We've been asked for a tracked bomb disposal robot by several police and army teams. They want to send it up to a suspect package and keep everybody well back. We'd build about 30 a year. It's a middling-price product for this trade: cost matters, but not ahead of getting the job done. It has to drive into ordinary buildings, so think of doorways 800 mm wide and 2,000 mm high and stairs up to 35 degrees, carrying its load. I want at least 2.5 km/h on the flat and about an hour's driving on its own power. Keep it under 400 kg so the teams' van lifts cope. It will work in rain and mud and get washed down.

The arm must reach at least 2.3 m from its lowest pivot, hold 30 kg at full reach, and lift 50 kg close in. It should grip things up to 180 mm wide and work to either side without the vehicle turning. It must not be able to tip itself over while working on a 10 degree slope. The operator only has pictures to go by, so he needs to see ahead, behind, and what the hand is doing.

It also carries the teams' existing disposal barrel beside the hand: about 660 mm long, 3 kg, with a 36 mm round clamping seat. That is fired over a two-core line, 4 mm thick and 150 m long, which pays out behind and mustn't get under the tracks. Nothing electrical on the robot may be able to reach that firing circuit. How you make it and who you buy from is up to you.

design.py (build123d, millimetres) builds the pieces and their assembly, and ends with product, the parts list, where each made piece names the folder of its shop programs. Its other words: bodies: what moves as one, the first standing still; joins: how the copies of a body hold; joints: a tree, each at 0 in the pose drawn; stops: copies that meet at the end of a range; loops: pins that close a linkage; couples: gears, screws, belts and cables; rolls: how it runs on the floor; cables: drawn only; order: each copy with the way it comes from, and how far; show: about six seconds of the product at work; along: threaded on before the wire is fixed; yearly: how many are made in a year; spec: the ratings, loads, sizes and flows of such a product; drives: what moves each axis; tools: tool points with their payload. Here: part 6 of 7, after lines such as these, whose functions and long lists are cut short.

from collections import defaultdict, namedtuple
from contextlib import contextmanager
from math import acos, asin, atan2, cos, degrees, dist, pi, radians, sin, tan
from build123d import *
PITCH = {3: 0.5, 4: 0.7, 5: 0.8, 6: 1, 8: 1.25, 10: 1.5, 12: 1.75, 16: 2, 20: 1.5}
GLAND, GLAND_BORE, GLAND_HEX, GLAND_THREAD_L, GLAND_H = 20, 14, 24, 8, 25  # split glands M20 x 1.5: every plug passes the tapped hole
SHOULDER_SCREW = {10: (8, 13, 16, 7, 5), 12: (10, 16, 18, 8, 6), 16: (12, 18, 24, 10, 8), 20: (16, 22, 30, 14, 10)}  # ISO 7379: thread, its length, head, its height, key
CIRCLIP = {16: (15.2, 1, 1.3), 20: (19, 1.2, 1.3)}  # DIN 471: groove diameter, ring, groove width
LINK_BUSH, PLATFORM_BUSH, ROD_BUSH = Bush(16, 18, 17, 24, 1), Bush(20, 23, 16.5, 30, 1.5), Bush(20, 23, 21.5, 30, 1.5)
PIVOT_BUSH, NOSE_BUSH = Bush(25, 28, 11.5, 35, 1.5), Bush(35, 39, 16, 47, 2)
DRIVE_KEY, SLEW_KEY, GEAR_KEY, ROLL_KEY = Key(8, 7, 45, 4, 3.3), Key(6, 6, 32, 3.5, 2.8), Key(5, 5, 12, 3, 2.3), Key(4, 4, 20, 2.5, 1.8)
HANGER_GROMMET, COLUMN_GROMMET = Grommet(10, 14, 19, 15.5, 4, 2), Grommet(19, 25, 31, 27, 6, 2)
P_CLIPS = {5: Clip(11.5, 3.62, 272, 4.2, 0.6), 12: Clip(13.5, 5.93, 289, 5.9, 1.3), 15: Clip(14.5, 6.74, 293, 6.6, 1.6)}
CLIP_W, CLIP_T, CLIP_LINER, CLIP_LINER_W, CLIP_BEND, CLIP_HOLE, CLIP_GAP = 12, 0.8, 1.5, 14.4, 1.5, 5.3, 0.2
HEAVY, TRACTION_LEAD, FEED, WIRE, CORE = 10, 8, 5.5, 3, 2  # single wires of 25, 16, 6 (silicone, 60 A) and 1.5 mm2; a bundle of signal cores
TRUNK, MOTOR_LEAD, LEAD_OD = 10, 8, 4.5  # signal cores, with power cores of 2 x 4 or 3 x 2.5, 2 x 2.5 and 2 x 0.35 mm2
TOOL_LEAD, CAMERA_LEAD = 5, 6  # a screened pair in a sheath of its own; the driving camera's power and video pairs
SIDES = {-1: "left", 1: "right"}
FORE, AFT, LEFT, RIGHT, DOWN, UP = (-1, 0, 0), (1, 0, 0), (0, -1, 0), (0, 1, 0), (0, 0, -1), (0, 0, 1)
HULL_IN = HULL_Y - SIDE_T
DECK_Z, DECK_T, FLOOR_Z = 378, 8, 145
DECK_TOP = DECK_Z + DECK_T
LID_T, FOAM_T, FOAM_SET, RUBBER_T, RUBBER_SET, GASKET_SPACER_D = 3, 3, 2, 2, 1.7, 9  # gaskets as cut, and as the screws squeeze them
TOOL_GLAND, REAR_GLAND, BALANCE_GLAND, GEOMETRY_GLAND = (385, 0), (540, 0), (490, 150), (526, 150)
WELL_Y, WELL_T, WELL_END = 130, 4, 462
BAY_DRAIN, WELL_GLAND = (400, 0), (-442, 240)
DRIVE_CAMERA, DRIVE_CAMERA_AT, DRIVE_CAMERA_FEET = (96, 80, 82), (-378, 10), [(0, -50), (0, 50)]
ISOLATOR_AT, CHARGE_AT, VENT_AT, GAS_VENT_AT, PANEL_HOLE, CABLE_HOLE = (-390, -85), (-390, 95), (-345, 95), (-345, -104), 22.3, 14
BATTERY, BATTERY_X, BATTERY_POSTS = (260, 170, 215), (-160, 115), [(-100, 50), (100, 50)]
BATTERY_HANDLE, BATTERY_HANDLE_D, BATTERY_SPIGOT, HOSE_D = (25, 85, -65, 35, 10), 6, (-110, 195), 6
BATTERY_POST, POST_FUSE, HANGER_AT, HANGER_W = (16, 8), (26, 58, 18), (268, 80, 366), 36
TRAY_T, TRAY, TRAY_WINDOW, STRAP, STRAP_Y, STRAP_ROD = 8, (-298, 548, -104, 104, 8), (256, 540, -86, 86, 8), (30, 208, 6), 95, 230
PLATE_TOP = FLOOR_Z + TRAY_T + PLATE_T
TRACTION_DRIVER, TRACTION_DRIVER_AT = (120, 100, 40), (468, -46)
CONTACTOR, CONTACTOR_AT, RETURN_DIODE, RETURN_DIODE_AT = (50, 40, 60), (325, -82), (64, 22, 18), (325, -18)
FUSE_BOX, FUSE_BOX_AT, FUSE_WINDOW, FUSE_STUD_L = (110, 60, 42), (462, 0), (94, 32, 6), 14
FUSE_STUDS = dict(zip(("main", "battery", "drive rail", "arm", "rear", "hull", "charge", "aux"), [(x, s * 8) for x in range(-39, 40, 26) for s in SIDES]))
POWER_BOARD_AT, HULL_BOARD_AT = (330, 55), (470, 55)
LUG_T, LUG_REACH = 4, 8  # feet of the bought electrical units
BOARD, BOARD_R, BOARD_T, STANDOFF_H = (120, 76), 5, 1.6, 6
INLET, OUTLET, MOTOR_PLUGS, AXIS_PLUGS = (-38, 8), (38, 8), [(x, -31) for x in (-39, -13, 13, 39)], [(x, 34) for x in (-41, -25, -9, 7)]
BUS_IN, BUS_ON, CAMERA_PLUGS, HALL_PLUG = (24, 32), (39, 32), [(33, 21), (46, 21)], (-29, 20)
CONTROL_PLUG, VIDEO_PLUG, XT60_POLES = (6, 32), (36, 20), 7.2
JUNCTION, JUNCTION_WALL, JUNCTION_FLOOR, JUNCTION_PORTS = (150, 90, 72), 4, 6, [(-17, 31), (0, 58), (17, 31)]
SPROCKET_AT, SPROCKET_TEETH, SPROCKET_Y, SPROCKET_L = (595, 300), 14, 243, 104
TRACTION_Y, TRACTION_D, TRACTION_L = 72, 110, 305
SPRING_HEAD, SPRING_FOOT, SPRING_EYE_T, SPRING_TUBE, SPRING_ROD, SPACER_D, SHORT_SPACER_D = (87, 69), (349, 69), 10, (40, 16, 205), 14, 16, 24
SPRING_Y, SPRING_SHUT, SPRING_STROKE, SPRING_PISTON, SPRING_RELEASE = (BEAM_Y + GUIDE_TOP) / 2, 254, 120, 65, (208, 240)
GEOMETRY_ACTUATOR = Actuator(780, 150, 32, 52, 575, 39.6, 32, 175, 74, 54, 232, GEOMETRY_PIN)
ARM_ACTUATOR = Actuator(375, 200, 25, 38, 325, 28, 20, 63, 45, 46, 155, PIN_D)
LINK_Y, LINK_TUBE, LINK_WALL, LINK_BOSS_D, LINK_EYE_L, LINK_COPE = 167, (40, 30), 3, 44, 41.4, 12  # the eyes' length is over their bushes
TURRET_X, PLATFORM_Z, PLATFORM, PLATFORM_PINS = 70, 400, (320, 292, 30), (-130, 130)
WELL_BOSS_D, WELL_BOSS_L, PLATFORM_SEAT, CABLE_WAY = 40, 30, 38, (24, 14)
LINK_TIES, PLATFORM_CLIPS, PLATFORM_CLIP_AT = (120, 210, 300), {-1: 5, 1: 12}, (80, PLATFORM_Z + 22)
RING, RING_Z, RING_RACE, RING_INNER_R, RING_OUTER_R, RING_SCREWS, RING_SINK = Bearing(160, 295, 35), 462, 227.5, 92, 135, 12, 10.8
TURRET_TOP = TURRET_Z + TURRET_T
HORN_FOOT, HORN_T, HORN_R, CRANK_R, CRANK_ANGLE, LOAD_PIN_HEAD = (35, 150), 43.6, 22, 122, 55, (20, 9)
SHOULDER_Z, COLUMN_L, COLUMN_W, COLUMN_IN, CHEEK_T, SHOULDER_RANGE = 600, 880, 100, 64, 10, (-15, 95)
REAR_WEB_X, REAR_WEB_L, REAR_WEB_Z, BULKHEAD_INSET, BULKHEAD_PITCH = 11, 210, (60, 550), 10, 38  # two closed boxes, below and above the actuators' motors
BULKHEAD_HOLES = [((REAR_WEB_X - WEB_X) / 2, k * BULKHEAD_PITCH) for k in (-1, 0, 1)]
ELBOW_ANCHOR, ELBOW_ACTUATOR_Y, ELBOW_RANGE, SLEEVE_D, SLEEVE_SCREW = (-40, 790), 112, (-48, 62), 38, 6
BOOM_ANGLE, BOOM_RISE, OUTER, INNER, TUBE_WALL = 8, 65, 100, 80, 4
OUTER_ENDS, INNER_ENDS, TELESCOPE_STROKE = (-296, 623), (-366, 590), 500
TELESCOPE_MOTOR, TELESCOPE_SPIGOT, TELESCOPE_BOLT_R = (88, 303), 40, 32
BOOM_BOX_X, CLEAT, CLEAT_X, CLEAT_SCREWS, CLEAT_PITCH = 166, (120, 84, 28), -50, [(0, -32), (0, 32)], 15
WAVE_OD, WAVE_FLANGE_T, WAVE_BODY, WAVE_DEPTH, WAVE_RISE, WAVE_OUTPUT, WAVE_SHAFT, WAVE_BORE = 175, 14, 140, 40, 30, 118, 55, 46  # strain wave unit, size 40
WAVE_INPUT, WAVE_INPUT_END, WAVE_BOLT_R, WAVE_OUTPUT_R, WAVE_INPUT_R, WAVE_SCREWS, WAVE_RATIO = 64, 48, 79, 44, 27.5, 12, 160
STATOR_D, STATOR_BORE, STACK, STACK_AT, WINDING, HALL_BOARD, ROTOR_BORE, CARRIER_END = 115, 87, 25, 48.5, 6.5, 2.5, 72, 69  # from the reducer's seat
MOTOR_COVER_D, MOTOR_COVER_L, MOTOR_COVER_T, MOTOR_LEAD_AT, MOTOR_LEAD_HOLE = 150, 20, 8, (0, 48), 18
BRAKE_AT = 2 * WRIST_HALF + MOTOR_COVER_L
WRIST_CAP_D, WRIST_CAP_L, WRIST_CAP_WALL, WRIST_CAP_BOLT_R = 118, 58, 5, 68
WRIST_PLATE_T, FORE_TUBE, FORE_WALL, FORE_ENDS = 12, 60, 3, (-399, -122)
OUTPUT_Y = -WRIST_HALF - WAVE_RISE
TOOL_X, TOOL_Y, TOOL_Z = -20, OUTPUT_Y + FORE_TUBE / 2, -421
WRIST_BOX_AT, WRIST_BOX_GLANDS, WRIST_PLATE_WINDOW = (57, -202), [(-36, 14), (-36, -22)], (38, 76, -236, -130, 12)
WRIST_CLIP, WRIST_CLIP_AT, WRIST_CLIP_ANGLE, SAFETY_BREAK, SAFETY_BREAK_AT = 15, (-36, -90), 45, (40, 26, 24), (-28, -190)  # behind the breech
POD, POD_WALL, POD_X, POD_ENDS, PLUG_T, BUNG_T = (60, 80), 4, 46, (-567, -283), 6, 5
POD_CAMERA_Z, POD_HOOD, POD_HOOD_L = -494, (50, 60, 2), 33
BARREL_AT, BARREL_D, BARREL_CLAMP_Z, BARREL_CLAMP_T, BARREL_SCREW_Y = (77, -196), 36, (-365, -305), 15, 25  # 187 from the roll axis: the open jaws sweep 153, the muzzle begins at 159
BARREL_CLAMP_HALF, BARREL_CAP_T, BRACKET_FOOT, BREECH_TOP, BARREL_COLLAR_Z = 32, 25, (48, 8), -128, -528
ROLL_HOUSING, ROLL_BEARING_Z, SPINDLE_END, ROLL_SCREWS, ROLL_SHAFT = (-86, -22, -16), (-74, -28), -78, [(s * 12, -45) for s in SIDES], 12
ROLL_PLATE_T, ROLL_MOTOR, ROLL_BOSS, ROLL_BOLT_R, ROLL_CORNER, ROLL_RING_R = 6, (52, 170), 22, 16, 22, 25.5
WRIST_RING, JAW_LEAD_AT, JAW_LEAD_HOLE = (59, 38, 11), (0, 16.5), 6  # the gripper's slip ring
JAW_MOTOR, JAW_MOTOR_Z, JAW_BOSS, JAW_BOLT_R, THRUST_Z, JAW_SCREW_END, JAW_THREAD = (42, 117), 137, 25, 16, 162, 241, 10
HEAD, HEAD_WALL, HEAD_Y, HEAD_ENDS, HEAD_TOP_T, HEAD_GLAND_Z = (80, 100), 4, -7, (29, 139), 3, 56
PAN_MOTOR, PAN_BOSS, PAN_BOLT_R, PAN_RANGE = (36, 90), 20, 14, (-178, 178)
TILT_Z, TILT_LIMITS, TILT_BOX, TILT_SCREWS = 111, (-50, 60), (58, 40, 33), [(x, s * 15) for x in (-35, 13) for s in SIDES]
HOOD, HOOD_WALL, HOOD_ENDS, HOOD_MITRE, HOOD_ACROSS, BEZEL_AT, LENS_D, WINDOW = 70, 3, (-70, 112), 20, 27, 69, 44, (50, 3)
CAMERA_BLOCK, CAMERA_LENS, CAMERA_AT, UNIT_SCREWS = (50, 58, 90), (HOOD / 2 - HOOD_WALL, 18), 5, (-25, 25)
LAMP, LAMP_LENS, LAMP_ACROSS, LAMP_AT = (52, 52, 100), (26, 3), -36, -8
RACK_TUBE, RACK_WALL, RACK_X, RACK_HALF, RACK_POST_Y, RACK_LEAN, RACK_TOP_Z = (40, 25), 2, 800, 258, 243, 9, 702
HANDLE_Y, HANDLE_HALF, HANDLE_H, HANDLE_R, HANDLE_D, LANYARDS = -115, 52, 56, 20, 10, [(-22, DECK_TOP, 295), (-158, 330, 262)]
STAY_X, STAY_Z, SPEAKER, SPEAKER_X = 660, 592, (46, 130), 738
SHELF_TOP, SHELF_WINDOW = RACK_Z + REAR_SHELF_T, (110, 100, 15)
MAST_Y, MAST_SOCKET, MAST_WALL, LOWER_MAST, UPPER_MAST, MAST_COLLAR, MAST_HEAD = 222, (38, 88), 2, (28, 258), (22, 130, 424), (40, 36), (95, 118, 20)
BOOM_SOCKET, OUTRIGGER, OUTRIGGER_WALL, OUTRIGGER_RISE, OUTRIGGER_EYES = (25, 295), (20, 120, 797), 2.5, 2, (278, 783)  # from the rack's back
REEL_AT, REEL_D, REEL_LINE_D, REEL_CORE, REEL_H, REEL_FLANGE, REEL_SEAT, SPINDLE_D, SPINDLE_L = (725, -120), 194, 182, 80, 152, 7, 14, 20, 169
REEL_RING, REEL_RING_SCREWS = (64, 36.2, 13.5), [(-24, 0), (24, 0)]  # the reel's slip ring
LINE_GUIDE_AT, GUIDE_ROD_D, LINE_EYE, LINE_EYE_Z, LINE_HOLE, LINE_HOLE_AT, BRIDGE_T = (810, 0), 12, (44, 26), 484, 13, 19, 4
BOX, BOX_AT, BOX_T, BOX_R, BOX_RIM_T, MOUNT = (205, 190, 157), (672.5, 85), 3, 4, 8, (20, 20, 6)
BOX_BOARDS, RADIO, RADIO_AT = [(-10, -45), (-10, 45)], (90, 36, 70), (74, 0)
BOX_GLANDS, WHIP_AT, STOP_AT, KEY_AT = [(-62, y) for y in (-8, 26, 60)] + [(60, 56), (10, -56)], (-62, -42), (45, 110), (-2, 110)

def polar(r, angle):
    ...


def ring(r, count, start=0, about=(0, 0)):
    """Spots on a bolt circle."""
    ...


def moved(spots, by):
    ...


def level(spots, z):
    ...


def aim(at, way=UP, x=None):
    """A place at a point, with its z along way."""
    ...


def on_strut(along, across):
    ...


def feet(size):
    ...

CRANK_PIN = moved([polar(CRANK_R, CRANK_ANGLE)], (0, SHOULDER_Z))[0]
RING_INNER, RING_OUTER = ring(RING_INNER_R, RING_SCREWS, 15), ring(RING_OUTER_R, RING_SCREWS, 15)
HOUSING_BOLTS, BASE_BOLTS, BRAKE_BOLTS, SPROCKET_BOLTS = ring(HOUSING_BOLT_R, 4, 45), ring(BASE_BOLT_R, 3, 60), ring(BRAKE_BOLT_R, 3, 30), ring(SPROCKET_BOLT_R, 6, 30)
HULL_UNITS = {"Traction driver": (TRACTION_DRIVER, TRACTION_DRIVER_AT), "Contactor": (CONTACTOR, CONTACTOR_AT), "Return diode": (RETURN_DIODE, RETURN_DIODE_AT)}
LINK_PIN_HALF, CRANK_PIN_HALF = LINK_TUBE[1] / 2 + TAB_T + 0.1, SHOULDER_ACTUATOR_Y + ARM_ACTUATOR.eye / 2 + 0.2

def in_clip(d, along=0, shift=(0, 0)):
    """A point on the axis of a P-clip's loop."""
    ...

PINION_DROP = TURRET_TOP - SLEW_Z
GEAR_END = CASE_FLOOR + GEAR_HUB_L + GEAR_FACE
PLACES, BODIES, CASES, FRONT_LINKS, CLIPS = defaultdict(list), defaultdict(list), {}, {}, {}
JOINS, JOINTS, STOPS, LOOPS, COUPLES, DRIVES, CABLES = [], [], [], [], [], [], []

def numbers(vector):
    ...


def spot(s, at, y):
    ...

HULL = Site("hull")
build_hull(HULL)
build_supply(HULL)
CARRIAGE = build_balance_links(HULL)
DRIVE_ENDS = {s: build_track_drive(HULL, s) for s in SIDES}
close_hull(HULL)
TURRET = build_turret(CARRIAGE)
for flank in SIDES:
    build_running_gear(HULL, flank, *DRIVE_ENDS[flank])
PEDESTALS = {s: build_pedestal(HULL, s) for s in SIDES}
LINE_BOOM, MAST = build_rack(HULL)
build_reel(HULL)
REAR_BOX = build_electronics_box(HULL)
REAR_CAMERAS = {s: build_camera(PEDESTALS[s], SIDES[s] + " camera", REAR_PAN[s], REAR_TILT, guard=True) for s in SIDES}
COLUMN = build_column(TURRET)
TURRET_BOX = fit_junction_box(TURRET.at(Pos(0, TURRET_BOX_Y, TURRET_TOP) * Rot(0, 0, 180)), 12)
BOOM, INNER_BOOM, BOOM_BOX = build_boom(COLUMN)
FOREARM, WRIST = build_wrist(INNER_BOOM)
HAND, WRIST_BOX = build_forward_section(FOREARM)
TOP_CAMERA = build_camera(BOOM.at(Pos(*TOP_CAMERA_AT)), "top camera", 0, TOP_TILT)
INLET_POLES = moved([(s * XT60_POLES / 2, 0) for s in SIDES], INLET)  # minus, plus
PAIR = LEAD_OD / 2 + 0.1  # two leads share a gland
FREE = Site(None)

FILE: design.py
def lead(d, *runs, finish="black rubber", bend=8):
    """A cable along runs (site, point, point, ...), its corners rounded to a radius of bend diameters, or less where they lack the room. At a FREE corner it hangs loose between its neighbours."""
    route = [(site.body, Vector(site.point(p))) for site, *points in runs for p in points]
    legs = [b - a for (_, a), (_, b) in zip(route, route[1:])]
    turns = [0] + [tan(radians(a.get_angle(b)) / 2) for a, b in zip(legs, legs[1:])] + [0]
    room = [0.98 * leg.length / max(a + b, 1e-6) for leg, a, b in zip(legs, turns, turns[1:])]
    through = [[route[0][0], numbers(route[0][1]), numbers(legs[0].normalized())]]
    for k, (body, corner) in enumerate(route[1:-1], 1):
        back = turns[k] * min(bend * d, room[k - 1], room[k])
        ends = [(legs[k - 1].normalized(), -back), (legs[k].normalized(), back)]
        through += [[body, numbers(corner + way * by), numbers(way)] for way, by in ends[:1 + (back > 0.5)] if body]
    CABLES.append({"d": d, "finish": finish, "through": through + [[route[-1][0], numbers(route[-1][1]), numbers(legs[-1].normalized())]]})


def back(run):
    return run[0], *run[:0:-1]


def coil(start, end, r, turns):
    along = Vector(end) - Vector(start)
    place = aim(start, along.normalized(), tuple(along.cross(Vector(RIGHT))))
    return [(place * Pos(*polar(r * 2 ** 0.5, 90 * k), along.length * k / turns / 4)).position for k in range(4 * turns)]


def port(box, plug, s, number, shift=(0, 0), out=30):
    """From a plug on a junction box's board out through one of its glands; shift: off the gland's middle. A signal lead first rises over its neighbours."""
    (y, z), = moved([JUNCTION_PORTS[number]], shift)
    wall, start = JUNCTION[0] / 2, rising((0, 0), plug, 24, JUNCTION_FLOOR)[:1 + (plug in (BUS_IN, *AXIS_PLUGS, *CAMERA_PLUGS))]
    return box, *start, *[(s * x, y, z) for x in (wall - 30, wall, wall + GLAND_H - 3, wall + GLAND_H + out)]


def lid_port(plug, number):
    """From a plug on the wrist's board out through a gland in the lid."""
    lid = JUNCTION[2] + RUBBER_SET + LID_T
    return WRIST_BOX, *rising((0, 0), plug, 16, JUNCTION_FLOOR), *[(*WRIST_BOX_GLANDS[number], z) for z in (lid - 16, lid + GLAND_H + 40)]


def motor_end(name, a=ARM_ACTUATOR):
    return CASES[name], (-a.offset, 0, a.motor_end + 25), (-a.offset, 0, a.motor_end)


def stud(unit, s, d=HEAVY):
    (length, _, height), (x, y) = HULL_UNITS[unit]
    return x + s * length / 4, y, PLATE_TOP + height + 8 + d / 2


def fuse(name, down_to):
    """Straight down from a stud of the fuse box, between the traction motors."""
    return [(*moved([FUSE_STUDS[name]], FUSE_BOX_AT)[0], z) for z in (DECK_TOP + FOAM_SET + LID_T - FUSE_STUD_L, down_to)]


def rising(board, plug, rise=40, floor=PLATE_TOP):
    """Straight up from a plug on a board."""
    return [(*moved([plug], board)[0], floor + STANDOFF_H + BOARD_T + z) for z in (3, rise)]


def split_out(site, board, floor, *branches):
    """A cable's sheath ends in its power plug, and its signal cores loop on to plugs of their own; a branch is (power plug, signal plugs)."""
    for power, *plugs in branches:
        for k, plug in enumerate(plugs):
            lead(WIRE if plug in MOTOR_PLUGS else CORE, (site, *rising(board, plug, 26 + 3 * k, floor), *rising(board, power, 26 + 3 * k, floor)[::-1]), bend=4)


def wire_supply():
    post = FLOOR_Z + BATTERY[2] + 7 + HEAVY / 2
    (minus, middle), (link, plus) = (level(moved(BATTERY_POSTS, (x, 0)), post) for x in BATTERY_X)
    (x, y), (u, v), red = ISOLATOR_AT, CHARGE_AT, "red rubber"
    rail, earth, feed = stud("Traction driver", -1), stud("Traction driver", 1), fuse("battery", post)[1]
    _, beside_post, low = HANGER_AT
    lead(HEAVY, (HULL, middle, link))
    lead(HEAVY, (HULL, minus, (-274, 50, post), (-296, 50, low), (x, 50, 343), (x, y + 20, 343)))
    lead(HEAVY, (HULL, (x, y, DECK_Z - 44), (x, y, 200), (-320, -109, 190), (390, -109, 190), (430, -109, 212), (498, -109, 212), earth), bend=3)
    lead(HEAVY, (HULL, (plus[0] + POST_FUSE[0] / 2, beside_post, low), (feed[0], beside_post, low), feed), finish=red, bend=3)
    lead(HEAVY, (HULL, *fuse("main", 228), stud("Contactor", 1)), finish=red, bend=3)
    lead(HEAVY, (HULL, stud("Contactor", -1), (330, -66, 241), (365, -50, 238), (400, -46, 212), rail), finish=red)
    lead(HEAVY, (HULL, *fuse("drive rail", rail[2]), rail), finish=red)
    for s in SIDES:  # the diode's anode to the drive rail, its cathode to the battery's side
        pole = stud("Contactor", s, TRACTION_LEAD)
        lead(TRACTION_LEAD, (HULL, stud("Return diode", s, TRACTION_LEAD), (pole[0], -54, pole[2]), pole), finish=red, bend=3)
    bond = moved(feet(TRACTION_DRIVER), TRACTION_DRIVER_AT)[1]  # minus is tied to the hull at this one screw
    lead(WIRE, (HULL, earth, (*bond, earth[2]), (*bond, PLATE_TOP + LUG_T + 3)), bend=3)
    lead(FEED, (HULL, *fuse("hull", 224), *rising(HULL_BOARD_AT, INLET_POLES[1], 56)[::-1]), finish=red, bend=4)
    lead(FEED, (HULL, *rising(HULL_BOARD_AT, INLET_POLES[0], 38), (earth[0], 14, 206), earth), bend=4)
    lead(WIRE, (HULL, *rising(POWER_BOARD_AT, INLET_POLES[0], 38), (400, 12, 204), (earth[0] + 6, 12, 204), earth))
    for name, plug in (("rear", INLET_POLES[1]), ("aux", MOTOR_PLUGS[0])):
        lead(WIRE, (HULL, *fuse(name, 241), *rising(POWER_BOARD_AT, plug, 74)[::-1]), finish=red, bend=4)
    lead(FEED, (HULL, *fuse("charge", 236), (490, 110, 230), (260, 110, 182), (-320, 110, 182), (u + 3, v, 260), (u + 3, v, DECK_Z)), finish=red, bend=4)
    lead(FEED, (HULL, minus, (-305, 62, 366), (u - 3, v, 340), (u - 3, v, DECK_Z)), bend=4)
    lead(WIRE, (HULL, *rising(POWER_BOARD_AT, MOTOR_PLUGS[1], 45), (325, -45, 211), (325, CONTACTOR_AT[1] + CONTACTOR[1] / 2, 211)))
    for s, x in zip(SIDES, BATTERY_X):  # hoses that lead the charging gas overboard
        (u, v), z = GAS_VENT_AT, FLOOR_Z + BATTERY_SPIGOT[1]
        lead(HOSE_D, (HULL, (x + BATTERY_SPIGOT[0], -BATTERY[1] / 2 - 4, z), (x + BATTERY_SPIGOT[0], v - 10 - 4 * s, z), (u - 3.5 * s, v - 4 * s, z), (u - 3.5 * s, v - 4 * s, DECK_Z)), finish="white plastic", bend=3)


def wire_hull():
    top, (u, v) = PLATE_TOP + TRACTION_DRIVER[2], polar(TRACTION_D / 2, 45)
    for x, d in ((462, TRACTION_LEAD), (488, TRACTION_LEAD), (514, LEAD_OD)):  # each motor's two poles; its brake and encoder
        lead(d, (HULL, (x, -TRACTION_Y, top), (x, -TRACTION_Y, SPROCKET_AT[1] - TRACTION_D / 2)))
        lead(d, (HULL, (x, -4, top), (x, -4, top + 25), (x, TRACTION_Y - u, SPROCKET_AT[1] - v)))
    lead(LEAD_OD, (HULL, *rising(HULL_BOARD_AT, BUS_ON, 60), (522, -24, top + 28), (522, -24, top)), bend=4)  # the traction driver's commands
    lead(CAMERA_LEAD, (HULL, *rising(POWER_BOARD_AT, CAMERA_PLUGS[0], 30), (260, 108, 190), (-320, 108, 190), (*DRIVE_CAMERA_AT, 300), (*DRIVE_CAMERA_AT, DECK_TOP)))
    for s, inner, outer in zip(SIDES, MOTOR_PLUGS[:2], MOTOR_PLUGS[2:]):
        (x, y), (u, v), case, flank = BALANCE_GLAND, GEOMETRY_GLAND, CASES[SIDES[s] + " geometry actuator"], GEOMETRY_ACTUATOR.motor / 2 + 2
        lead(MOTOR_LEAD, (HULL, *rising(HULL_BOARD_AT, inner, 45), (436, 5 * s, 255), (436, 5 * s, 364), (x, s * y, 362), (x, s * y, 442), (330, s * LINK_Y, 442), (225, s * LINK_Y, 365)),
             motor_end(SIDES[s] + " balance actuator"), bend=3)
        lead(MOTOR_LEAD, (HULL, *rising(HULL_BOARD_AT, outer, 50), *[(u + 20, 24, 220)] * (s < 0), (u + 15, s * v, 225), (u, s * v, 290), (u, s * v, 442), (490, s * 222, 442), (480, s * 222, 270)),
             (case, (-40, 95 * s, 70), (-40, flank * s, 70)), bend=3)
        release = [spot(s, on_strut(SPRING_FOOT[0] - 30, SPRING_FOOT[1] + by), SPRING_Y) for by in (70, SPRING_TUBE[0] / 2)]
        lead(WIRE, (case, (0, flank * s, 110), (0, 60 * s, 110)), (HULL, (290, s * 205, 163), (-30, s * 205, 163), *release))  # to the gas spring's solenoid


def up_the_link(s, across, shift):
    """From the bay's floor through a well's wall, along the top of that front link, and through the platform's clip and cable way to the slip ring.
    across: off the link's middle; shift: off the bundle's. The bights at the link's ends take up its swing, and nothing lies where the platform comes down."""
    (x, z), (u, v), d, top = WELL_GLAND, shift, PLATFORM_CLIPS[s], (LINK_TUBE[0] + FEED) / 2
    way, front = PLATFORM_Z + CABLE_WAY[1] / 2 + u, -PLATFORM[0] / 2 - v
    y = s * (CABLE_WAY[0] - d) / 2 - s * v
    return [(HULL, (250, s * 119 + v, 162 + u), (-300, s * 119 + v, 162 + u), (-375, s * 58 + v, 215 + u), (x + v, s * 62 + v, z + u), (x + v, s * (WELL_Y + 8), z + u)),
            (FREE, (x + v, s * LINK_Y - across, z + u)),
            (FRONT_LINKS[s], (LINK_TIES[0] - 25, top, across), (LINK_TIES[-1] + 15, top, across), (LINK_TIES[-1] + 57, top + 18 + s * across / 2, across)),
            (CLIPS[d], in_clip(d, s * 25, shift), in_clip(d, -s * 18, shift)),
            (CARRIAGE, (front - 26, s * 36, way), (front - 26, y, way), (-u, y, way), (-u, y, PLATFORM_Z + PLATFORM[2]))]


def wire_platform():
    earth = stud("Traction driver", 1)
    plus, minus, signals = fuse("arm", 218) + [(400, 104, 212)], [earth, (470, -8, 222), (405, 10, 205), (400, 108, 200)], rising(POWER_BOARD_AT, BUS_IN, 48) + [(325, 122, 205)]
    for start, across, shift in zip((minus, plus, signals), (FEED, 0, -FEED), ring(3.2, 3, -120)):  # the slip ring's flying leads
        lead(FEED, (HULL, *start), *up_the_link(1, across, shift), bend=4)


def wire_tool_line():
    """The line touches no board and shares no sheath or plug; its screen is tied to the rear box."""
    lid, contacts, brushes = BOX[2] + BOX_RIM_T + FOAM_SET + LID_T, BOX[1] / 2 - BOX_T - 44, SHELF_TOP + REEL_RING[2] / 2
    (u, v), (x, z) = BOX_GLANDS[4], KEY_AT
    from_key = lambda by, rise: [(x + 2 * by, contacts, z), (u + by, v, z), (u + by, v, lid + rise)]
    lead(WIRE, (REAR_BOX, *from_key(3, 42), (u, -102, lid + 36)), (HULL, (682, -16, brushes), (*moved([polar(REEL_RING[0] / 2, 112)], REEL_AT)[0], brushes)), bend=4)
    lead(TOOL_LEAD, (REAR_BOX, *from_key(-2.5, 48), (-40, -75, lid + 40), (-122, -70, lid + 22)),
         (HULL, (548, -40, 520), (520, -48, 420), (420, -55, 445), (*TOOL_GLAND, 450), (*TOOL_GLAND, 195), (385, -119, 172)), *up_the_link(-1, 0, (0, 0)), bend=4)
    top = OUTER / 2 + 7
    lead(TOOL_LEAD, (TURRET, (0, -8, TURRET_TOP), (0, -8, TURRET_TOP + 20), (10, -36, TURRET_TOP + 45), (20, -38, SHOULDER_Z)),
         (COLUMN, *through_column(0, (-5, 0)), (-35, -10, 325), (-35, -10, 532), (45, -16, 532), (98, 57, 626), (175, 57, 655), (192, 57, 720)),
         (BOOM, (185, 57, -70), (150, 58, top + 12), (95, 0, top + 4), (20, 0, top), (-235, 0, top), (-272, -60, 70), (-272, -60, -40)),
         *wrist_loop(-8, (5, 0)), (FOREARM, (-86, -88, -50), (-92, -88, -125), (-70, -88, SAFETY_BREAK_AT[1]), (SAFETY_BREAK_AT[0] - SAFETY_BREAK[1] / 2, -88, SAFETY_BREAK_AT[1])), bend=6)
    x, z = SAFETY_BREAK_AT[0], SAFETY_BREAK_AT[1] + SAFETY_BREAK[0] / 4
    lead(WIRE, (FOREARM, (x, OUTPUT_Y - WRIST_PLATE_T - SAFETY_BREAK[2], z), (x, -132, z), (x, -132, -20), (72, -135, 70), (112, -135, -35), (*BARREL_AT, -75), (*BARREL_AT, BREECH_TOP)), finish="#a8202c plastic")


def through_column(hole, shift, top_hole=None):
    """Up through the grommets of the column's lower box; shift: off their middles."""
    low, high = moved([BULKHEAD_HOLES[hole], BULKHEAD_HOLES[hole if top_hole is None else top_hole]], shift)
    start, end = REAR_WEB_Z[0], REAR_WEB_Z[0] + REAR_WEB_L
    return [(*low, start - 6), (*low, start + 40), (*high, end - 40), (*high, end + 4)]


def wrist_loop(by, shift):
    """The loop under the boom that gives the telescope its stroke. It hangs outside the wrist plate, and is clipped near the wrist's axis."""
    return [(BOOM, (-225 + by, -62, -250 + by), (-105, -40, -300 + by), (-168 + by, -95, -352 + by), (-313 + by, -105, -212 + by)), (INNER_BOOM, (-385 + by, -108, -140 + by)),
            (CLIPS[WRIST_CLIP], in_clip(WRIST_CLIP, 25, shift), in_clip(WRIST_CLIP, -42, shift))]


def wire_camera(camera, source, over, loop=0):
    """Two leads: one to the head's motors, and one in a loop to the camera and its lamp. source gives the start of each by its side of their gland."""
    _, shell, hood = camera
    x, end, block, lamp = -HEAD[0] / 2, HOOD_ENDS[0], CAMERA_AT - CAMERA_BLOCK[2] / 2, LAMP_ACROSS - HOOD_ACROSS
    lead(LEAD_OD, *source(-1), (shell, (x - 55, 15, HEAD_GLAND_Z), (x + 10, 15, HEAD_GLAND_Z), (-16, 15, HEAD_GLAND_Z)), bend=5)
    lead(WIRE, (shell, (-17, 5, 75), (-30, -8, 75), (-30, -30, 80), (-TILT_BOX[1] / 2, -30, 80)))
    lead(LEAD_OD, *source(1), over, (hood, (PAIR, 0, end - 60), (PAIR, 0, block)), bend=5)
    bow = [(-PAIR, loop, end - 20), (lamp, loop, end - 20)] * (loop > 0)
    lead(WIRE, (hood, (-PAIR, 0, block), (-PAIR, 0, end - 50), *bow, (lamp, 0, end - 40), (lamp, 0, LAMP_AT - LAMP[2] / 2)), bend=6)


def wire_rear():
    control, driver = BOX_BOARDS
    lid, radio, contacts = BOX[2] + BOX_RIM_T + FOAM_SET + LID_T, RADIO_AT[0] - RADIO[1] / 2, BOX[1] / 2 - BOX_T - 44
    up = lambda at, plug, rise=40: rising(at, plug, rise, BOX_T)
    gland = lambda k, shift=(0, 0), rise=50: [(*moved(BOX_GLANDS, shift)[k], z) for z in (lid - 35, lid + rise)]
    mast, speaker = ring(PAIR, 2)
    lead(TRUNK, (HULL, *rising(POWER_BOARD_AT, MOTOR_PLUGS[2], 55), (420, 42, 222), (*REAR_GLAND, 236), (*REAR_GLAND, 680)), (REAR_BOX, *gland(1, rise=80)[::-1], *up(control, INLET)[::-1]), bend=3)
    lead(LEAD_OD, (REAR_BOX, *up(control, OUTLET), *up(driver, INLET)[::-1]))
    lead(LEAD_OD, (REAR_BOX, *up(control, MOTOR_PLUGS[1], 85), *[spot(1, STOP_AT, y) for y in (20, contacts)]))  # both of the stop button's contacts
    lead(WIRE, (REAR_BOX, *up(control, MOTOR_PLUGS[3]), (35, -36, 55), (radio, -36, 55)))
    lead(FEED, (REAR_BOX, *up(control, VIDEO_PLUG, 44), (radio, -22, 55)))  # five video pairs to the radio's switch
    aerials = [[(RADIO_AT[0], s * RADIO[0] / 4, BOX_T + RADIO[2] + 8 + rise) for rise in (0, 15)] for s in SIDES]
    lead(WIRE, (REAR_BOX, *aerials[0], (*WHIP_AT, 135), (*WHIP_AT, lid - 8)))
    lead(WIRE, (REAR_BOX, *aerials[1], (66, 25, 138), *gland(3, mast)), (MAST, (-35, 0, -30), (-22, 0, 60), (-23, 0, 280), (-14, 0, 330), (-14, 0, UPPER_MAST[2] - MAST_HEAD[2])), bend=4)
    lead(WIRE, (REAR_BOX, *up(control, MOTOR_PLUGS[2], 130), *gland(3, speaker, 42)), (HULL, (SPEAKER_X, 190, 637), (SPEAKER_X, RACK_POST_Y - SPEAKER[0] / 2, 637)), bend=4)
    for s, k, bight in ((-1, 0, (470, -50, 470)), (1, 1, (470, 110, 520))):
        plugs = {-1: MOTOR_PLUGS[2 * k], 1: CAMERA_PLUGS[k]}
        source = lambda n: [(REAR_BOX, *up(driver, plugs[n]), (*moved(BOX_GLANDS, (0, n * PAIR))[2 * k], 80), *gland(2 * k, (0, n * PAIR)), (-135, BOX_GLANDS[2 * k][1] + n * PAIR, lid + 50)), (HULL, (bight[0], bight[1] + 2 * n * PAIR, bight[2]))]
        wire_camera(REAR_CAMERAS[s], source, (REAR_CAMERAS[s][1], (-120, 20, 130)), loop=100)
    x, eye = LINE_GUIDE_AT[0], LINE_GUIDE_AT[1] - LINE_HOLE_AT
    lead(4, (HULL, (REEL_AT[0] - 10, REEL_AT[1] + REEL_LINE_D / 2, LINE_EYE_Z), (x - 25, eye, LINE_EYE_Z), (x + 20, eye, LINE_EYE_Z)),
         (LINE_BOOM, (0, BOOM_SOCKET[0] / 2 + 21, OUTRIGGER_EYES[0]), (0, OUTRIGGER[0] / 2 + 21, OUTRIGGER_EYES[1]), (0, 35, OUTRIGGER[2] + 150)), finish="#f0541e plastic")
    for y, *ends in LANYARDS:  # lashing cords on the rack
        lead(4, (HULL, *[(RACK_X, y, z) for z in ends]), finish="#8d9088 plastic")


def wire_arm():
    flat, raised, high = TURRET_TOP + 7, TURRET_TOP + 26, TURRET_TOP + 41
    for (u, v), plug in zip(ring(3.3, 3, 90), (BUS_IN, *INLET_POLES)):  # the slip ring's flying leads
        lead(FEED, (TURRET, (v, u, TURRET_TOP), (v, u, TURRET_TOP + 23 + v), (-75, u, flat + v), (-153 + u, u, flat + v), (-153 + u, 95, flat + v)), back(port(TURRET_BOX, plug, 1, 1, (u, v), 53 - u)), bend=3)
    lead(MOTOR_LEAD, port(TURRET_BOX, MOTOR_PLUGS[0], 1, 0, out=72), (TURRET, (-178, 70, flat), (-178, -50, flat), (-145, -89, flat + 6)), bend=4)
    # The elbow pair has its power by the straight lead, and its brakes and sensors by the coiled one
    lead(MOTOR_LEAD, port(TURRET_BOX, MOTOR_PLUGS[1], 1, 2, (2.4, 0), 38), (TURRET, (-104, 68, flat), (-85, 20, flat + 10)),
         (COLUMN, (-33, 2, 0), *through_column(1, (-5, 0)), (-34, 0, 325), (-34, 0, 536), (78, 24, 536), (78, ELBOW_ACTUATOR_Y, 600)), (CASES["right elbow actuator"], (130, 0, 40), (25, 0, 40)), bend=3)
    lead(LEAD_OD, port(TURRET_BOX, AXIS_PLUGS[1], 1, 2, (-4, 0), 43), (TURRET, (-111, 64, flat), (-95, 10, flat + 12)),
         (COLUMN, (-55, -30, 20), (-58, -85, 400), *coil((-62, -92, 430), (-62, -92, 700), 14, 9), (-66, -105, 735)),
         (CASES["left elbow actuator"], (55, 0, 40), (25, 0, 40)), bend=6)
    lead(MOTOR_LEAD, (CASES["left elbow actuator"], (-45, 0, 20), (-45, 0, -45)), (CASES["right elbow actuator"], (-45, 0, -45), (-45, 0, 20)), bend=4)
    for s, plug in zip(SIDES, MOTOR_PLUGS[2:]):
        y = 33 + 5 * s
        lead(MOTOR_LEAD, port(TURRET_BOX, plug, -1, 1 + s, out=34 - 5 * s), (TURRET, (134 - 5 * s, y, raised), (22, y, raised), (24, y - 20 * (s < 0), SHOULDER_Z + 20)),
             (COLUMN, *through_column(2 - (s < 0), (-3.8 * s, -3.8), 1 + s)), motor_end(SIDES[s] + " shoulder actuator"), bend=3)
    (x, z), y = CRANK_PIN, CRANK_PIN_HALF + LOAD_PIN_HEAD[1] / 2
    lead(WIRE, port(TURRET_BOX, CAMERA_PLUGS[0], -1, 2, (0, 5.5), 20), (TURRET, (120, y, raised + 6), (x + 25, y, z - 40), (x + 25, y, z), (x + LOAD_PIN_HEAD[0] / 2, y, z)), bend=4)
    spiral = [(150, -115, 477), (240, -125, 515), (312, -135, 619), (362, -145, 735)]
    turns = [coil(a, b, 14, n) for a, b, n in zip(spiral, spiral[1:], (4, 8, 10))]
    lead(TRUNK, port(TURRET_BOX, OUTLET, -1, 1, out=50), (TURRET, (150, 52, high), (24, 52, high), (26, 52, SHOULDER_Z + 20)),
         (COLUMN, *through_column(2, (3.6, 2.4), 1), (0, 0, 320), (0, 0, 530), (85, -4, 530), (110, -100, 480), *turns[0], *turns[1], *turns[2]),
         (BOOM, (365, -150, -95), (305, -145, -50)), back(port(BOOM_BOX, INLET, 1, 2, out=50)), bend=3)
    lead(MOTOR_LEAD, port(BOOM_BOX, MOTOR_PLUGS[0], -1, 1, out=24), (BOOM, (42, -109, -52), (265, -120, -52), (285, -125, -20), (OUTER_ENDS[1] - TELESCOPE_MOTOR[1], -125, -20)), bend=3)
    top, plugs = OUTER / 2 + 7, {-1: MOTOR_PLUGS[2], 1: CAMERA_PLUGS[1]}
    source = lambda n: [port(BOOM_BOX, plugs[n], -1, 2, (n * PAIR, 0), 22 - n * PAIR),  # the coils give the 250 mm that the head winds on as it pans
                        (BOOM, (44 + n * PAIR, -80, top + 18), (30 + n * PAIR, CLEAT_PITCH + n * PAIR, top + 12), *[(x, CLEAT_PITCH + n * PAIR, top) for x in (14, -125)], (-160, 22 + 18 * n, top + 20),
                         *coil((-200, 22 + 18 * n, top + 22), (-335, 18 * n, top + 26), 14, 6), (-372 - 8 * n, -45, top + 22))]
    wire_camera(TOP_CAMERA, source, (TOP_CAMERA[1], (-95, 40, 150)))
    lead(TRUNK, port(BOOM_BOX, OUTLET, 1, 1, out=30), (BOOM, (296, -95, 70), (205, -70, 108), (103, -70, 90), (45, -CLEAT_PITCH, top), (-225, -CLEAT_PITCH, top), (-262, -60, 72), (-262, -60, -40)),
         *wrist_loop(0, (-2.5, 0)), (FOREARM, (-112, -80, -72), (-66, -70, -190), (-66, 62, -185), (71, 78, -170)), back(lid_port(INLET, 0)), bend=4)

def wire_hand():
    (u, v), gland, (roll, jaw) = MOTOR_LEAD_AT, BRAKE_AT + WRIST_CAP_L, ring(PAIR, 2, -90)
    lead(TRUNK, lid_port(MOTOR_PLUGS[0], 1), (FOREARM, (-70, 160, -255), (-75, 182, -110)),  # its bight stays beside the boom through the wrist's whole swing
         (WRIST, *[(u, v + 1, z) for z in (gland + 62, STACK_AT + STACK + WINDING + HALL_BOARD)]), bend=3)
    lead(LEAD_OD, port(WRIST_BOX, MOTOR_PLUGS[2], 1, 0, roll, 15), (FOREARM, (TOOL_X, TOOL_Y, -104), (TOOL_X, TOOL_Y, TOOL_Z - ROLL_HOUSING[0] + ROLL_PLATE_T + ROLL_MOTOR[1])), bend=3)
    ring_z = TOOL_Z - ROLL_HOUSING[2] - WRIST_RING[2] / 2
    lead(LEAD_OD, port(WRIST_BOX, MOTOR_PLUGS[3], 1, 0, jaw, 13),
         (FOREARM, (38, 25, -92), (110, 30, -250), (104, 48, -389), (114, 48, -461), (70, 50, -500), (TOOL_X, 45, ring_z), (TOOL_X, TOOL_Y + WRIST_RING[0] / 2, ring_z)))
    lead(WIRE, (HAND, (*JAW_LEAD_AT, ROLL_HOUSING[2] + WRIST_RING[2] - 0.5), (*JAW_LEAD_AT, JAW_MOTOR_Z - JAW_MOTOR[1])))
    lead(LEAD_OD, port(WRIST_BOX, CAMERA_PLUGS[0], -1, 1), (FOREARM, (POD_X, 0, -400), (POD_X, 0, POD_CAMERA_Z + CAMERA_BLOCK[2] / 2)))
    strand = [(*moved([polar(r, 215)], BARREL_AT)[0], z) for r, z in ((27, -280), (46, -290), (44, -375), (26, -440), (36, -500), (22, BARREL_COLLAR_Z))]
    lead(CORE, (FOREARM, *strand), finish="steel")  # the barrel's retaining strand


def wire_signals():
    (second, third), axes = MOTOR_PLUGS[1:3], list(zip(MOTOR_PLUGS, AXIS_PLUGS))
    control, driver = BOX_BOARDS
    split_out(HULL, POWER_BOARD_AT, PLATE_TOP, (third, CONTROL_PLUG))
    split_out(HULL, HULL_BOARD_AT, PLATE_TOP, *axes)
    split_out(REAR_BOX, control, BOX_T, (INLET, CONTROL_PLUG))
    split_out(REAR_BOX, driver, BOX_T, axes[0] + axes[1], axes[2] + axes[3])
    split_out(TURRET_BOX, (0, 0), JUNCTION_FLOOR, (OUTLET, BUS_ON), axes[0], *axes[2:])
    split_out(BOOM_BOX, (0, 0), JUNCTION_FLOOR, (INLET, BUS_IN), (OUTLET, BUS_ON), axes[0], axes[2] + axes[3])
    split_out(WRIST_BOX, (0, 0), JUNCTION_FLOOR, (INLET, BUS_IN), (*axes[0], HALL_PLUG, second), *axes[2:])  # the wrist motor takes three half bridges, each with its own enable
    lead(CORE, (HULL, *rising(POWER_BOARD_AT, BUS_ON, 52), *rising(HULL_BOARD_AT, BUS_IN, 52)[::-1]))
    lead(CORE, (REAR_BOX, *rising(control, BUS_ON, 30, BOX_T), *rising(driver, BUS_IN, 30, BOX_T)[::-1]))


wire_supply()
wire_hull()
wire_platform()
wire_rear()
wire_arm()
wire_hand()
wire_tool_line()
wire_signals()


# ---- Parts list. The 42CrMo4 bar is bought quenched and tempered.
AL, SHEET, STEEL, STRONG, SHAFT, INOX, ACETAL = "aluminium 6061-T6", "aluminium 5052-H32", "mild steel S235", "structural steel S355", "alloy steel 42CrMo4", "stainless steel 303", "acetal (POM)"
GREEN, BLACK, CHARCOAL, PALE, WHITE, BRIGHT, ZINC = "#232b1e paint", "#17191a paint", "#34373b paint", "#b9bcbe paint", "#e4e5e8 paint", "aluminium", "zinc steel"
MADE = {
    (SHEET, GREEN): ["Belly", "Hull side", "Well wall", "Well end", "Deck", "Deck lid", "Battery lid", "Battery tray", "Plate lip", "Equipment plate", "Cable hanger"],
    (AL, GREEN): ["Well boss", "Wheel beam", "Pivot cheek", "Actuator post", "Scraper post", "Tow eye", "Drive housing", "Tensioner guide", "Scraper peg"],
    ("aluminium 6061-T4", GREEN): ["Front rail"],
    ("PA6", "#3d403c plastic"): ["Road wheel"],
    ("wear steel 450 HB", GREEN): ["Nose arm"],
    (STRONG, GREEN): ["Nose stud", "Idler carrier", "Crosshead", "Scraper", "Scraper finger"],
    (SHEET, "#77745a paint"): ["Left strut", "Right strut"],
    (STEEL, "#3c4654 paint"): ["Spring guard"],
    (STRONG, BLACK): ["Balance link", "Link boss", "Link head", "Link tab", "Jaw cheek", "Outrigger socket", "Outrigger"],
    ("wear steel 450 HB", BLACK): ["Finger"],
    (STEEL, BLACK): ["Rack bar", "Rack post", "Rack foot", "Rack sleeve", "Rack stay", "Rack handle", "Hinge cheek", "Hinge rest", "Mast socket", "Guide bridge"],
    (AL, BLACK): ["Sprocket", "Sprocket rim", "Platform", "Turret deck", "Turret horn", "Turret cheek", "Junction box", "Front web", "Rear web", "Column cheek", "Anchor boss", "Column sleeve",
                  "Cable bulkhead", "Upper bulkhead", "Outer tube", "Boom flange", "Camera shelf", "Elbow lug", "Tail lug", "Tail sleeve", "Gear case", "Wrist body", "Motor cover", "Wrist cap",
                  "Wrist plate", "Forward tube", "Barrel bracket", "Barrel cap", "Roll housing", "Gripper body", "Pod bezel", "Pod hood", "Pod clamp", "Mast collar",
                  "Camera bezel", "Camera back", "Jaw", "Jaw link", "Cover rib"],
    (AL, "black anodised aluminium"): ["Inner tube", "Nut block"],
    (SHEET, BLACK): ["Turret skirt", "Slew guard", "Junction lid", "Column cover", "Rear shelf", "Box shell", "Box left side", "Box right side", "Box rim", "Box lid",
                     "Pedestal", "Pedestal foot", "Pedestal face", "Pedestal cover", "Pedestal top", "Wrist box lid", "Cable way cover"],
    (SHEET, "#d23a3c paint"): ["Gear case cover"],
    (AL, PALE): ["Pan base", "Head body", "Head top", "Head floor", "Tilt hub"],
    (SHEET, PALE): ["Camera saddle"],
    (AL, CHARCOAL): ["Camera hood", "Camera shade"],
    ("aluminium 6061-T4", CHARCOAL): ["Camera guard"],
    (AL, WHITE): ["Camera pod"],
    (AL, BRIGHT): ["Battery strap", "Lower mast", "Upper mast", "Reel spindle", "Roll motor plate", "Spring spacer", "Short spring spacer", "Finger spacer",
                   "Wheel hub", "Gasket spacer", "Rotor shaft"],
    (INOX, "stainless steel"): ["End cap", "Gear washer", "Guide rod", "Tilt trunnion", "Bearing spacer"],
    (SHAFT, "blackened steel"): ["Wheel axle", "Drive shaft", "Link pin", "Anchor pin", "Cross shaft", "Shoulder pin", "Elbow pin", "Roll spindle", "Slew pinion"],
    (SHAFT, GREEN): ["Nose axle", "Short axle"],
    ("steel C45", "blackened steel"): ["Slew gear", "Telescope gear", "Jaw screw", "Sprocket hub"],
    (SHAFT, "chrome"): ["Tensioner rod"],
    (ACETAL, "black plastic"): ["Slide pad", "Idler gear"],
    ("phosphor bronze", "bronze"): ["Jaw nut"],
    ("brass C360", "brass"): ["Line eye"],
    ("PA12", "black plastic"): ["Cable cleat"],
    ("rubber EPDM", "black rubber"): ["Junction gasket", "Pod bung", "Tube bung", "Jaw pad"],
    ("foam", "black rubber"): ["Lid gasket", "Battery lid gasket", "Box gasket"],
    ("felt", "grey felt"): ["Drag washer", "Boom wiper"],
    ("FR4", "green plastic"): ["Joint driver board", "Power board", "Controller board"],
}


def threads(m, mouths, way, depth, male=False):
    return [{"male": male, "d": m, "pitch": PITCH.get(m, 1), "from": numbers(p), "to": numbers(Vector(p) + Vector(way) * depth)} for p in mouths]


def unit(name, *parts):
    """A bought unit and its parts: piece, material, finish, grams and threads."""
    return {piece: {"bought": name, "material": material, "finish": finish, "grams": grams, **({"threads": rest[0]} if any(rest) else {})} for piece, material, finish, grams, *rest in parts}


def geared(name, case, shaft, grams, case_threads, shaft_threads=None):
    return unit(name, (case, "steel", CHARCOAL, grams[0], case_threads), (shaft, "steel", "steel", grams[1], shaft_threads))


def actuator(name, piece, finish, grams):
    return unit(name, (piece + " case", "aluminium", finish, round(0.78 * grams)), (piece + " rod", "stainless steel", "chrome", round(0.22 * grams)))


ORIGIN = [(0, 0, 0)]
UNIT_THREADS, PORT_THREAD = threads(4, [(0, 0, z) for z in UNIT_SCREWS], RIGHT, 9), threads(GLAND, ORIGIN, DOWN, GLAND_THREAD_L, True)
STANDARD = {"Cap": "ISO4762", "Button": "ISO7380", "Set": "ISO4026", "Lock": "ISO7040", "Washer": "ISO7089", "Tapping": "TAPPING"}
BOUGHT = {
    **{piece: {"bought": f"{STANDARD[piece.split()[0]]} {piece.split()[-1]}"} for piece in PLACES if piece.split()[0] in STANDARD},
    **{f"Bearing {size} {part} ring": {"bought": f"BEARING {size}"} for size in (6002, 6004) for part in ("inner", "outer")},
    "Threaded rod": {"bought": f"ROD M6x{STRAP_ROD}"},
    **unit("split cable gland M20 x 1.5 with slit single or multi-hole inserts for cables 3 to 14 mm, IP66", ("Cable gland", "PC", "black plastic", 12, PORT_THREAD)),
    **unit("deep groove ball bearing 6206-2RS, 30 x 62 x 16", ("Bearing 6206 inner ring", "steel", "steel", 70), ("Bearing 6206 outer ring", "steel", "steel", 130)),
    **unit("sealed four-point thin section bearing 50 x 66 x 8", ("Pan bearing inner ring", "steel", "steel", 29), ("Pan bearing outer ring", "steel", "steel", 34)),
    **unit("caged thrust ball bearing 10 x 24 x 9", ("Thrust shaft washer", "steel", "steel", 13), ("Thrust housing washer", "steel", "steel", 7)),
    **unit("sealed crossed roller slewing ring 160 x 295 x 35, inner ring tapped M10", ("Slewing outer ring", "steel", "steel", 6546),
           ("Slewing inner ring", "steel", "steel", 4854, threads(10, level(RING_INNER, 0), UP, RING.width))),
    **{piece: entry for d, length, grams in ((20, 100, 345), (20, 80, 295), (16, 60, 140), (12, 20, 40), (10, 50, 45), (10, 40, 39)) for m, thread, *_ in [SHOULDER_SCREW[d]] for piece, entry in
       unit(f"shoulder screw {d} x {length}, M{m}, ISO 7379, 12.9", (f"Shoulder screw {d}x{length}", "steel", "blackened steel", grams, threads(m, ORIGIN, DOWN, thread, True))).items()},
    **{piece: entry for name, b, grams in (("Link", LINK_BUSH, 8), ("Platform", PLATFORM_BUSH, 15), ("Rod", ROD_BUSH, 19), ("Pivot", PIVOT_BUSH, 14), ("Nose", NOSE_BUSH, 35)) for piece, entry in
       unit(f"flanged composite bush {b.bore} x {b.od} x {b.length}, flange {b.flange}", (name + " bush", "steel, PTFE lined", "bronze", grams)).items()},
    **{piece: entry for name, k, grams in (("Drive", DRIVE_KEY, 19), ("Gear", GEAR_KEY, 2)) for piece, entry in
       unit(f"parallel key DIN6885 A {k.width} x {k.height} x {k.length}, steel C45", (name + " key", "steel", "steel", grams)).items()},
    **{piece: entry for d, (groove, t, width) in CIRCLIP.items() for piece, entry in
       unit(f"shaft circlip DIN 471 {d} x {t}, groove {groove} x {width}", (f"Circlip {d}", "spring steel", "blackened steel", round(d * t / 19, 1))).items()},
    **unit("rotary shaft seal 30 x 47 x 7, type AS, nbr", ("Shaft seal", "rubber NBR", "black rubber", 12)),
    **{piece: entry for name, g, grams in (("Hanger", HANGER_GROMMET, 1.4), ("Column", COLUMN_GROMMET, 4)) for piece, entry in
       unit(f"push-in rubber grommet {g.hole} x {g.bore}, for a {g.panel} mm panel", (name + " grommet", "rubber", "black rubber", grams)).items()},
    **{piece: entry for d, c in P_CLIPS.items() for piece, entry in unit(f"P-clip {d} mm, band {CLIP_W} wide, rubber-lined steel, M5",
       (f"Clip band {d}", ZINC, ZINC, c.band_grams), (f"Clip liner {d}", "rubber", "black rubber", c.liner_grams)).items()},
    **unit("cable tie 4.8 x 200, UV-stabilised nylon, 220 N", ("Cable tie", "PA6", "black plastic", 1.5)),
    **unit("one-way drain valve M20 x 1.5 with sealing ring, stainless", ("Drain valve", "stainless steel", "stainless steel", 25, PORT_THREAD)),
    **unit("male-female hexagon standoff M3 x 6", ("Standoff", "brass", "brass", 1.2, threads(3, ORIGIN, DOWN, 4, True) + threads(3, [(0, 0, STANDOFF_H)], DOWN, 5))),
    **unit("lock nut for cable gland M20 x 1.5, split", ("Gland nut", "PA6", "black plastic", 1, threads(GLAND, ORIGIN, UP, 4))),
    **unit("shouldered eye bolt M6 x 35, eye 16", ("Eye bolt", "stainless steel", "stainless steel", 34, threads(6, ORIGIN, DOWN, 35, True))),
    **unit("ribbed plug for tube 40 x 25 x 2", ("Tube plug", "LDPE", "black plastic", 5)),
    **unit("ribbed plug for round tube 20 x 2.5", ("Outrigger plug", "LDPE", "black plastic", 2)),
    **unit("rubber buffer mount 20 x 20 M6, two tapped holes", ("Rubber mount", "rubber NR", "black rubber", 17, threads(6, ORIGIN, UP, MOUNT[2]) + threads(6, [(0, 0, MOUNT[1])], DOWN, MOUNT[2]))),
    **unit("blanking plug M20 x 1.5 with sealing ring", ("Blanking plug", "PA6", "black plastic", 4, PORT_THREAD)),
    **unit("membrane breather vent M20 x 1.5", ("Breather", "PA6", "black plastic", 6, PORT_THREAD)),
    **unit("battery gas outlet M20 x 1.5 with flame arrester, for two 6 mm hoses", ("Battery vent", "PA6", "black plastic", 9, PORT_THREAD)),
    **unit("knurled knob 32 with stud M6 x 16", ("Clamp knob", "plastic", "black plastic", 16, threads(6, ORIGIN, DOWN, 16, True))),
    **unit("capped charging socket M20 x 1.5, 2 poles, 24 V 30 A", ("Charging socket", "brass", "black plastic", 25, PORT_THREAD)),
    **unit("slit silicone sleeve 18 x 2.5", ("Motor lead sleeve", "silicone", "black rubber", 1.1)),
    **unit("silicone sleeve 32 x 4", ("Slip ring sleeve", "silicone", "black rubber", 8)),
    **unit("silicone sleeve 6 x 1", ("Jaw lead sleeve", "silicone", "black rubber", 0.2)),
    **unit("endless rubber track belt with steel cords, 100 wide, 78 teeth inside at 38.5 pitch", ("Track", "rubber NR", "#2c2d2b rubber", 8200)),
    **geared("right-angle gear motor 24 V 1000 W, 33 to 1, 90 rpm, 100 N m, hollow shaft 25, with spring-applied brake and encoder", "Traction gearmotor", "Traction output", (12000, 330),
             threads(8, level(HOUSING_BOLTS, HULL_IN), DOWN, 16)),
    **geared("worm gear motor 24 V 250 W, 170 to 1, 60 N m, with 80 N m slip clutch and multi-turn absolute SSI encoder", "Slew gearmotor", "Slew shaft", (3600, 260), None, threads(6, [(0, 0, PINION_DROP - 0.5)], DOWN, 14)),
    **geared("planetary gear motor 24 V 250 W, 5 to 1, 4 N m, with brake and multi-turn absolute SSI encoder", "Telescope gearmotor", "Telescope shaft", (3900, 90),
             threads(6, level(ring(TELESCOPE_BOLT_R, 4, 45), 0), DOWN, 14), threads(6, [(0, 0, GEAR_END - 0.5)], DOWN, 14)),
    **geared("planetary gear motor 52 mm, 24 V 30 W, 600 to 1, 30 N m, with brake and absolute SSI encoder on its output", "Roll gearmotor", "Roll shaft", (1450, 45), threads(5, level(ring(ROLL_BOLT_R, 4), 0), DOWN, 8)),
    **geared("planetary gear motor 42 mm, 24 V, 80 rpm, 7.5 N m, with multi-turn absolute SSI encoder", "Jaw gearmotor", "Jaw shaft", (700, 16), threads(4, level(ring(JAW_BOLT_R, 4, 45), 0), DOWN, 8)),
    **geared("planetary gear motor 36 mm, 24 V 5 W, 5 rpm, 3 N m, with absolute SSI encoder on its output", "Pan gearmotor", "Pan shaft", (360, 16), threads(3, level(ring(PAN_BOLT_R, 4, 45), 0), DOWN, 8)),
    **geared("worm gear motor 58 x 40, 24 V 5 W, 5 rpm, 3 N m, with absolute SSI encoder on its output", "Tilt gearmotor", "Tilt shaft", (340, 14), threads(4, level(TILT_SCREWS, 0), DOWN, 7)),
    **actuator("self-locking linear actuator 24 V 250 W, 10000 N, holds 18000 N, stroke 150, length 780, with potentiometer and limit switches", "Geometry actuator", "#2e302c paint", 5800),
    **actuator("self-locking linear actuator 24 V 250 W, 10000 N, holds 18000 N, stroke 200, length 375, with hand crank socket, potentiometer and limit switches", "Balance actuator", BLACK, 2900),
    **actuator("ball screw linear actuator 24 V 200 W, 10000 N, holds 12000 N, stroke 200, length 375, with brake, potentiometer and limit switches", "Boom actuator", BLACK, 2800),
    **unit("lockable gas spring 2000 N, rod 14, tube 40, stroke 120, 374 between eyes, rigid to 8000 N, with solenoid release 24 V 15 W",
           ("Gas spring tube", "steel", BLACK, 600), ("Gas spring rod", "steel", "chrome", 380)),
    **unit("lead screw Tr20 x 4 with flanged bronze nut, stop collars and machined end, travel 500", ("Lead nut", "bronze", "bronze", 330),
           ("Lead screw", "steel", "steel", 1250, threads(6, [(0, 0, GEAR_END - 0.5)], DOWN, 14))),
    **unit("sealed strain wave reducer, size 40, 160 to 1, 294 N m, with crossed roller output bearing", ("Reducer housing", "steel", "blackened steel", 5236),
           ("Reducer output", "steel", "blackened steel", 1540, threads(6, level(ring(WAVE_OUTPUT_R, WAVE_SCREWS), -WAVE_RISE), UP, 9)),
           ("Reducer input", "steel", "steel", 660, threads(4, level(ring(WAVE_INPUT_R, 6), WAVE_INPUT_END), DOWN, 4.5))),
    **unit("frameless brushless motor, stator 115 x 25, 4.3 N m at 15 A, 600 rpm on 24 V, with Hall sensors", ("Wrist stator", "steel and copper", "copper", 924), ("Wrist rotor", "steel", "steel", 367)),
    **unit("spring-applied brake with steel flange, 4 N m, 24 V, 87 x 42.3, keyed bore 14", ("Brake body", "steel", ZINC, 1083), ("Brake disc", "friction lining", "steel", 80)),
    **unit("multi-turn absolute magnetic ring encoder, bore 14, with batteryless SSI read head, 5 V", ("Encoder ring", "ferrite", "black plastic", 7), ("Encoder reader", "plastic", "black plastic", 4)),
    **unit("capsule slip ring 45 x 60, 2 x 60 A, 10 x 2 A and a screened pair between earthed guard rings", ("Slip ring stator", "aluminium", BRIGHT, 210), ("Slip ring rotor", "brass", "black plastic", 60)),
    **unit("pancake slip ring 59 x 11, bore 26, 6 x 5 A", ("Wrist ring stator", "plastic", "black plastic", 35), ("Wrist ring rotor", "brass", "black plastic", 20)),
    **unit("sealed lead-acid battery 12 V 75 Ah, with folding handles and central degassing", ("Battery", "lead, ABS case", "dark grey plastic", 24500)),
    **unit("dual DC motor driver 24 V, 2 x 120 A, with brake outputs, enable input and RS-485", ("Traction driver", "aluminium", BRIGHT, 800)),
    **unit("DC contactor 24 V coil, 250 A", ("Contactor", "plastic", "black plastic", 300)),
    **unit("Schottky diode module 100 V 200 A, insulated base", ("Return diode", "plastic", "black plastic", 90)),
    **unit("covered battery post clamp with bolt-down fuse 175 A, 32 V, breaks 5 kA", ("Post fuse", "plastic", "red plastic", 110)),
    **unit("two-axis strain gauge load pin 16 x 100, hardened and plated, 30 kN, with 12 V RS-485 amplifier in its lead", ("Load pin", "steel", "chrome", 200)),
    **unit("sealed two-pole safety break for a screened line, open and shorted with its plug out", ("Safety break", "aluminium", BLACK, 70)),
    **unit("sealed fuse box 32 V with base gasket and eight M6 studs; slow fuses 150, 60, 30, 30, 5 and 5 A", ("Fuse box", "plastic", "black plastic", 320)),
    **unit("sealed battery isolator switch for a 22 mm hole, 250 A, IP67 with panel gasket", ("Isolator knob", "plastic", "black plastic", 35, threads(22, ORIGIN, DOWN, 18, True)),
           ("Isolator contacts", "plastic", "black plastic", 110, threads(22, ORIGIN, DOWN, 16))),
    **unit("sealed emergency stop switch for a 22 mm hole, screw-on block with 2 NC contacts", ("Stop button", "plastic", "red plastic", 35, threads(22, ORIGIN, DOWN, 18, True)),
           ("Stop contacts", "plastic", "black plastic", 40, threads(22, ORIGIN, DOWN, 16))),
    **unit("sealed key switch for a 22 mm hole, screw-on block with 2 changeover contacts", ("Key switch", "plastic", "black plastic", 40, threads(22, ORIGIN, DOWN, 18, True)),
           ("Key contacts", "plastic", "black plastic", 40, threads(22, ORIGIN, DOWN, 16))),
    **unit("data and video radio with six-way video switch, 12 V 10 W", ("Radio", "aluminium", BRIGHT, 320)),
    **unit("whip aerial with ground plane, M20 stud", ("Whip aerial", "steel", "black plastic", 210, PORT_THREAD)),
    **unit("omnidirectional video aerial in radome 95 x 118", ("Mast head", "plastic", "#c9c7b4 plastic", 280)),
    **unit("weatherproof loudspeaker and microphone, 8 ohm 5 W", ("Loudspeaker", "plastic", "black plastic", 260, UNIT_THREADS)),
    **unit("zoom camera block 12 V 4 W, composite video, RS-485", ("Camera block", "plastic", "black plastic", 260, UNIT_THREADS)),
    **unit("weatherproof driving camera 12 V 3 W, composite video", ("Driving camera", "aluminium", "#28489a paint", 520)),
    **unit("LED work lamp 24 V 10 W", ("Lamp", "aluminium", CHARCOAL, 280, UNIT_THREADS), ("Lamp lens", "glass", "#dfe6e6 plastic", 14)),
    **unit("window glass disc 50 x 3", ("Camera window", "glass", "clear", 17)),
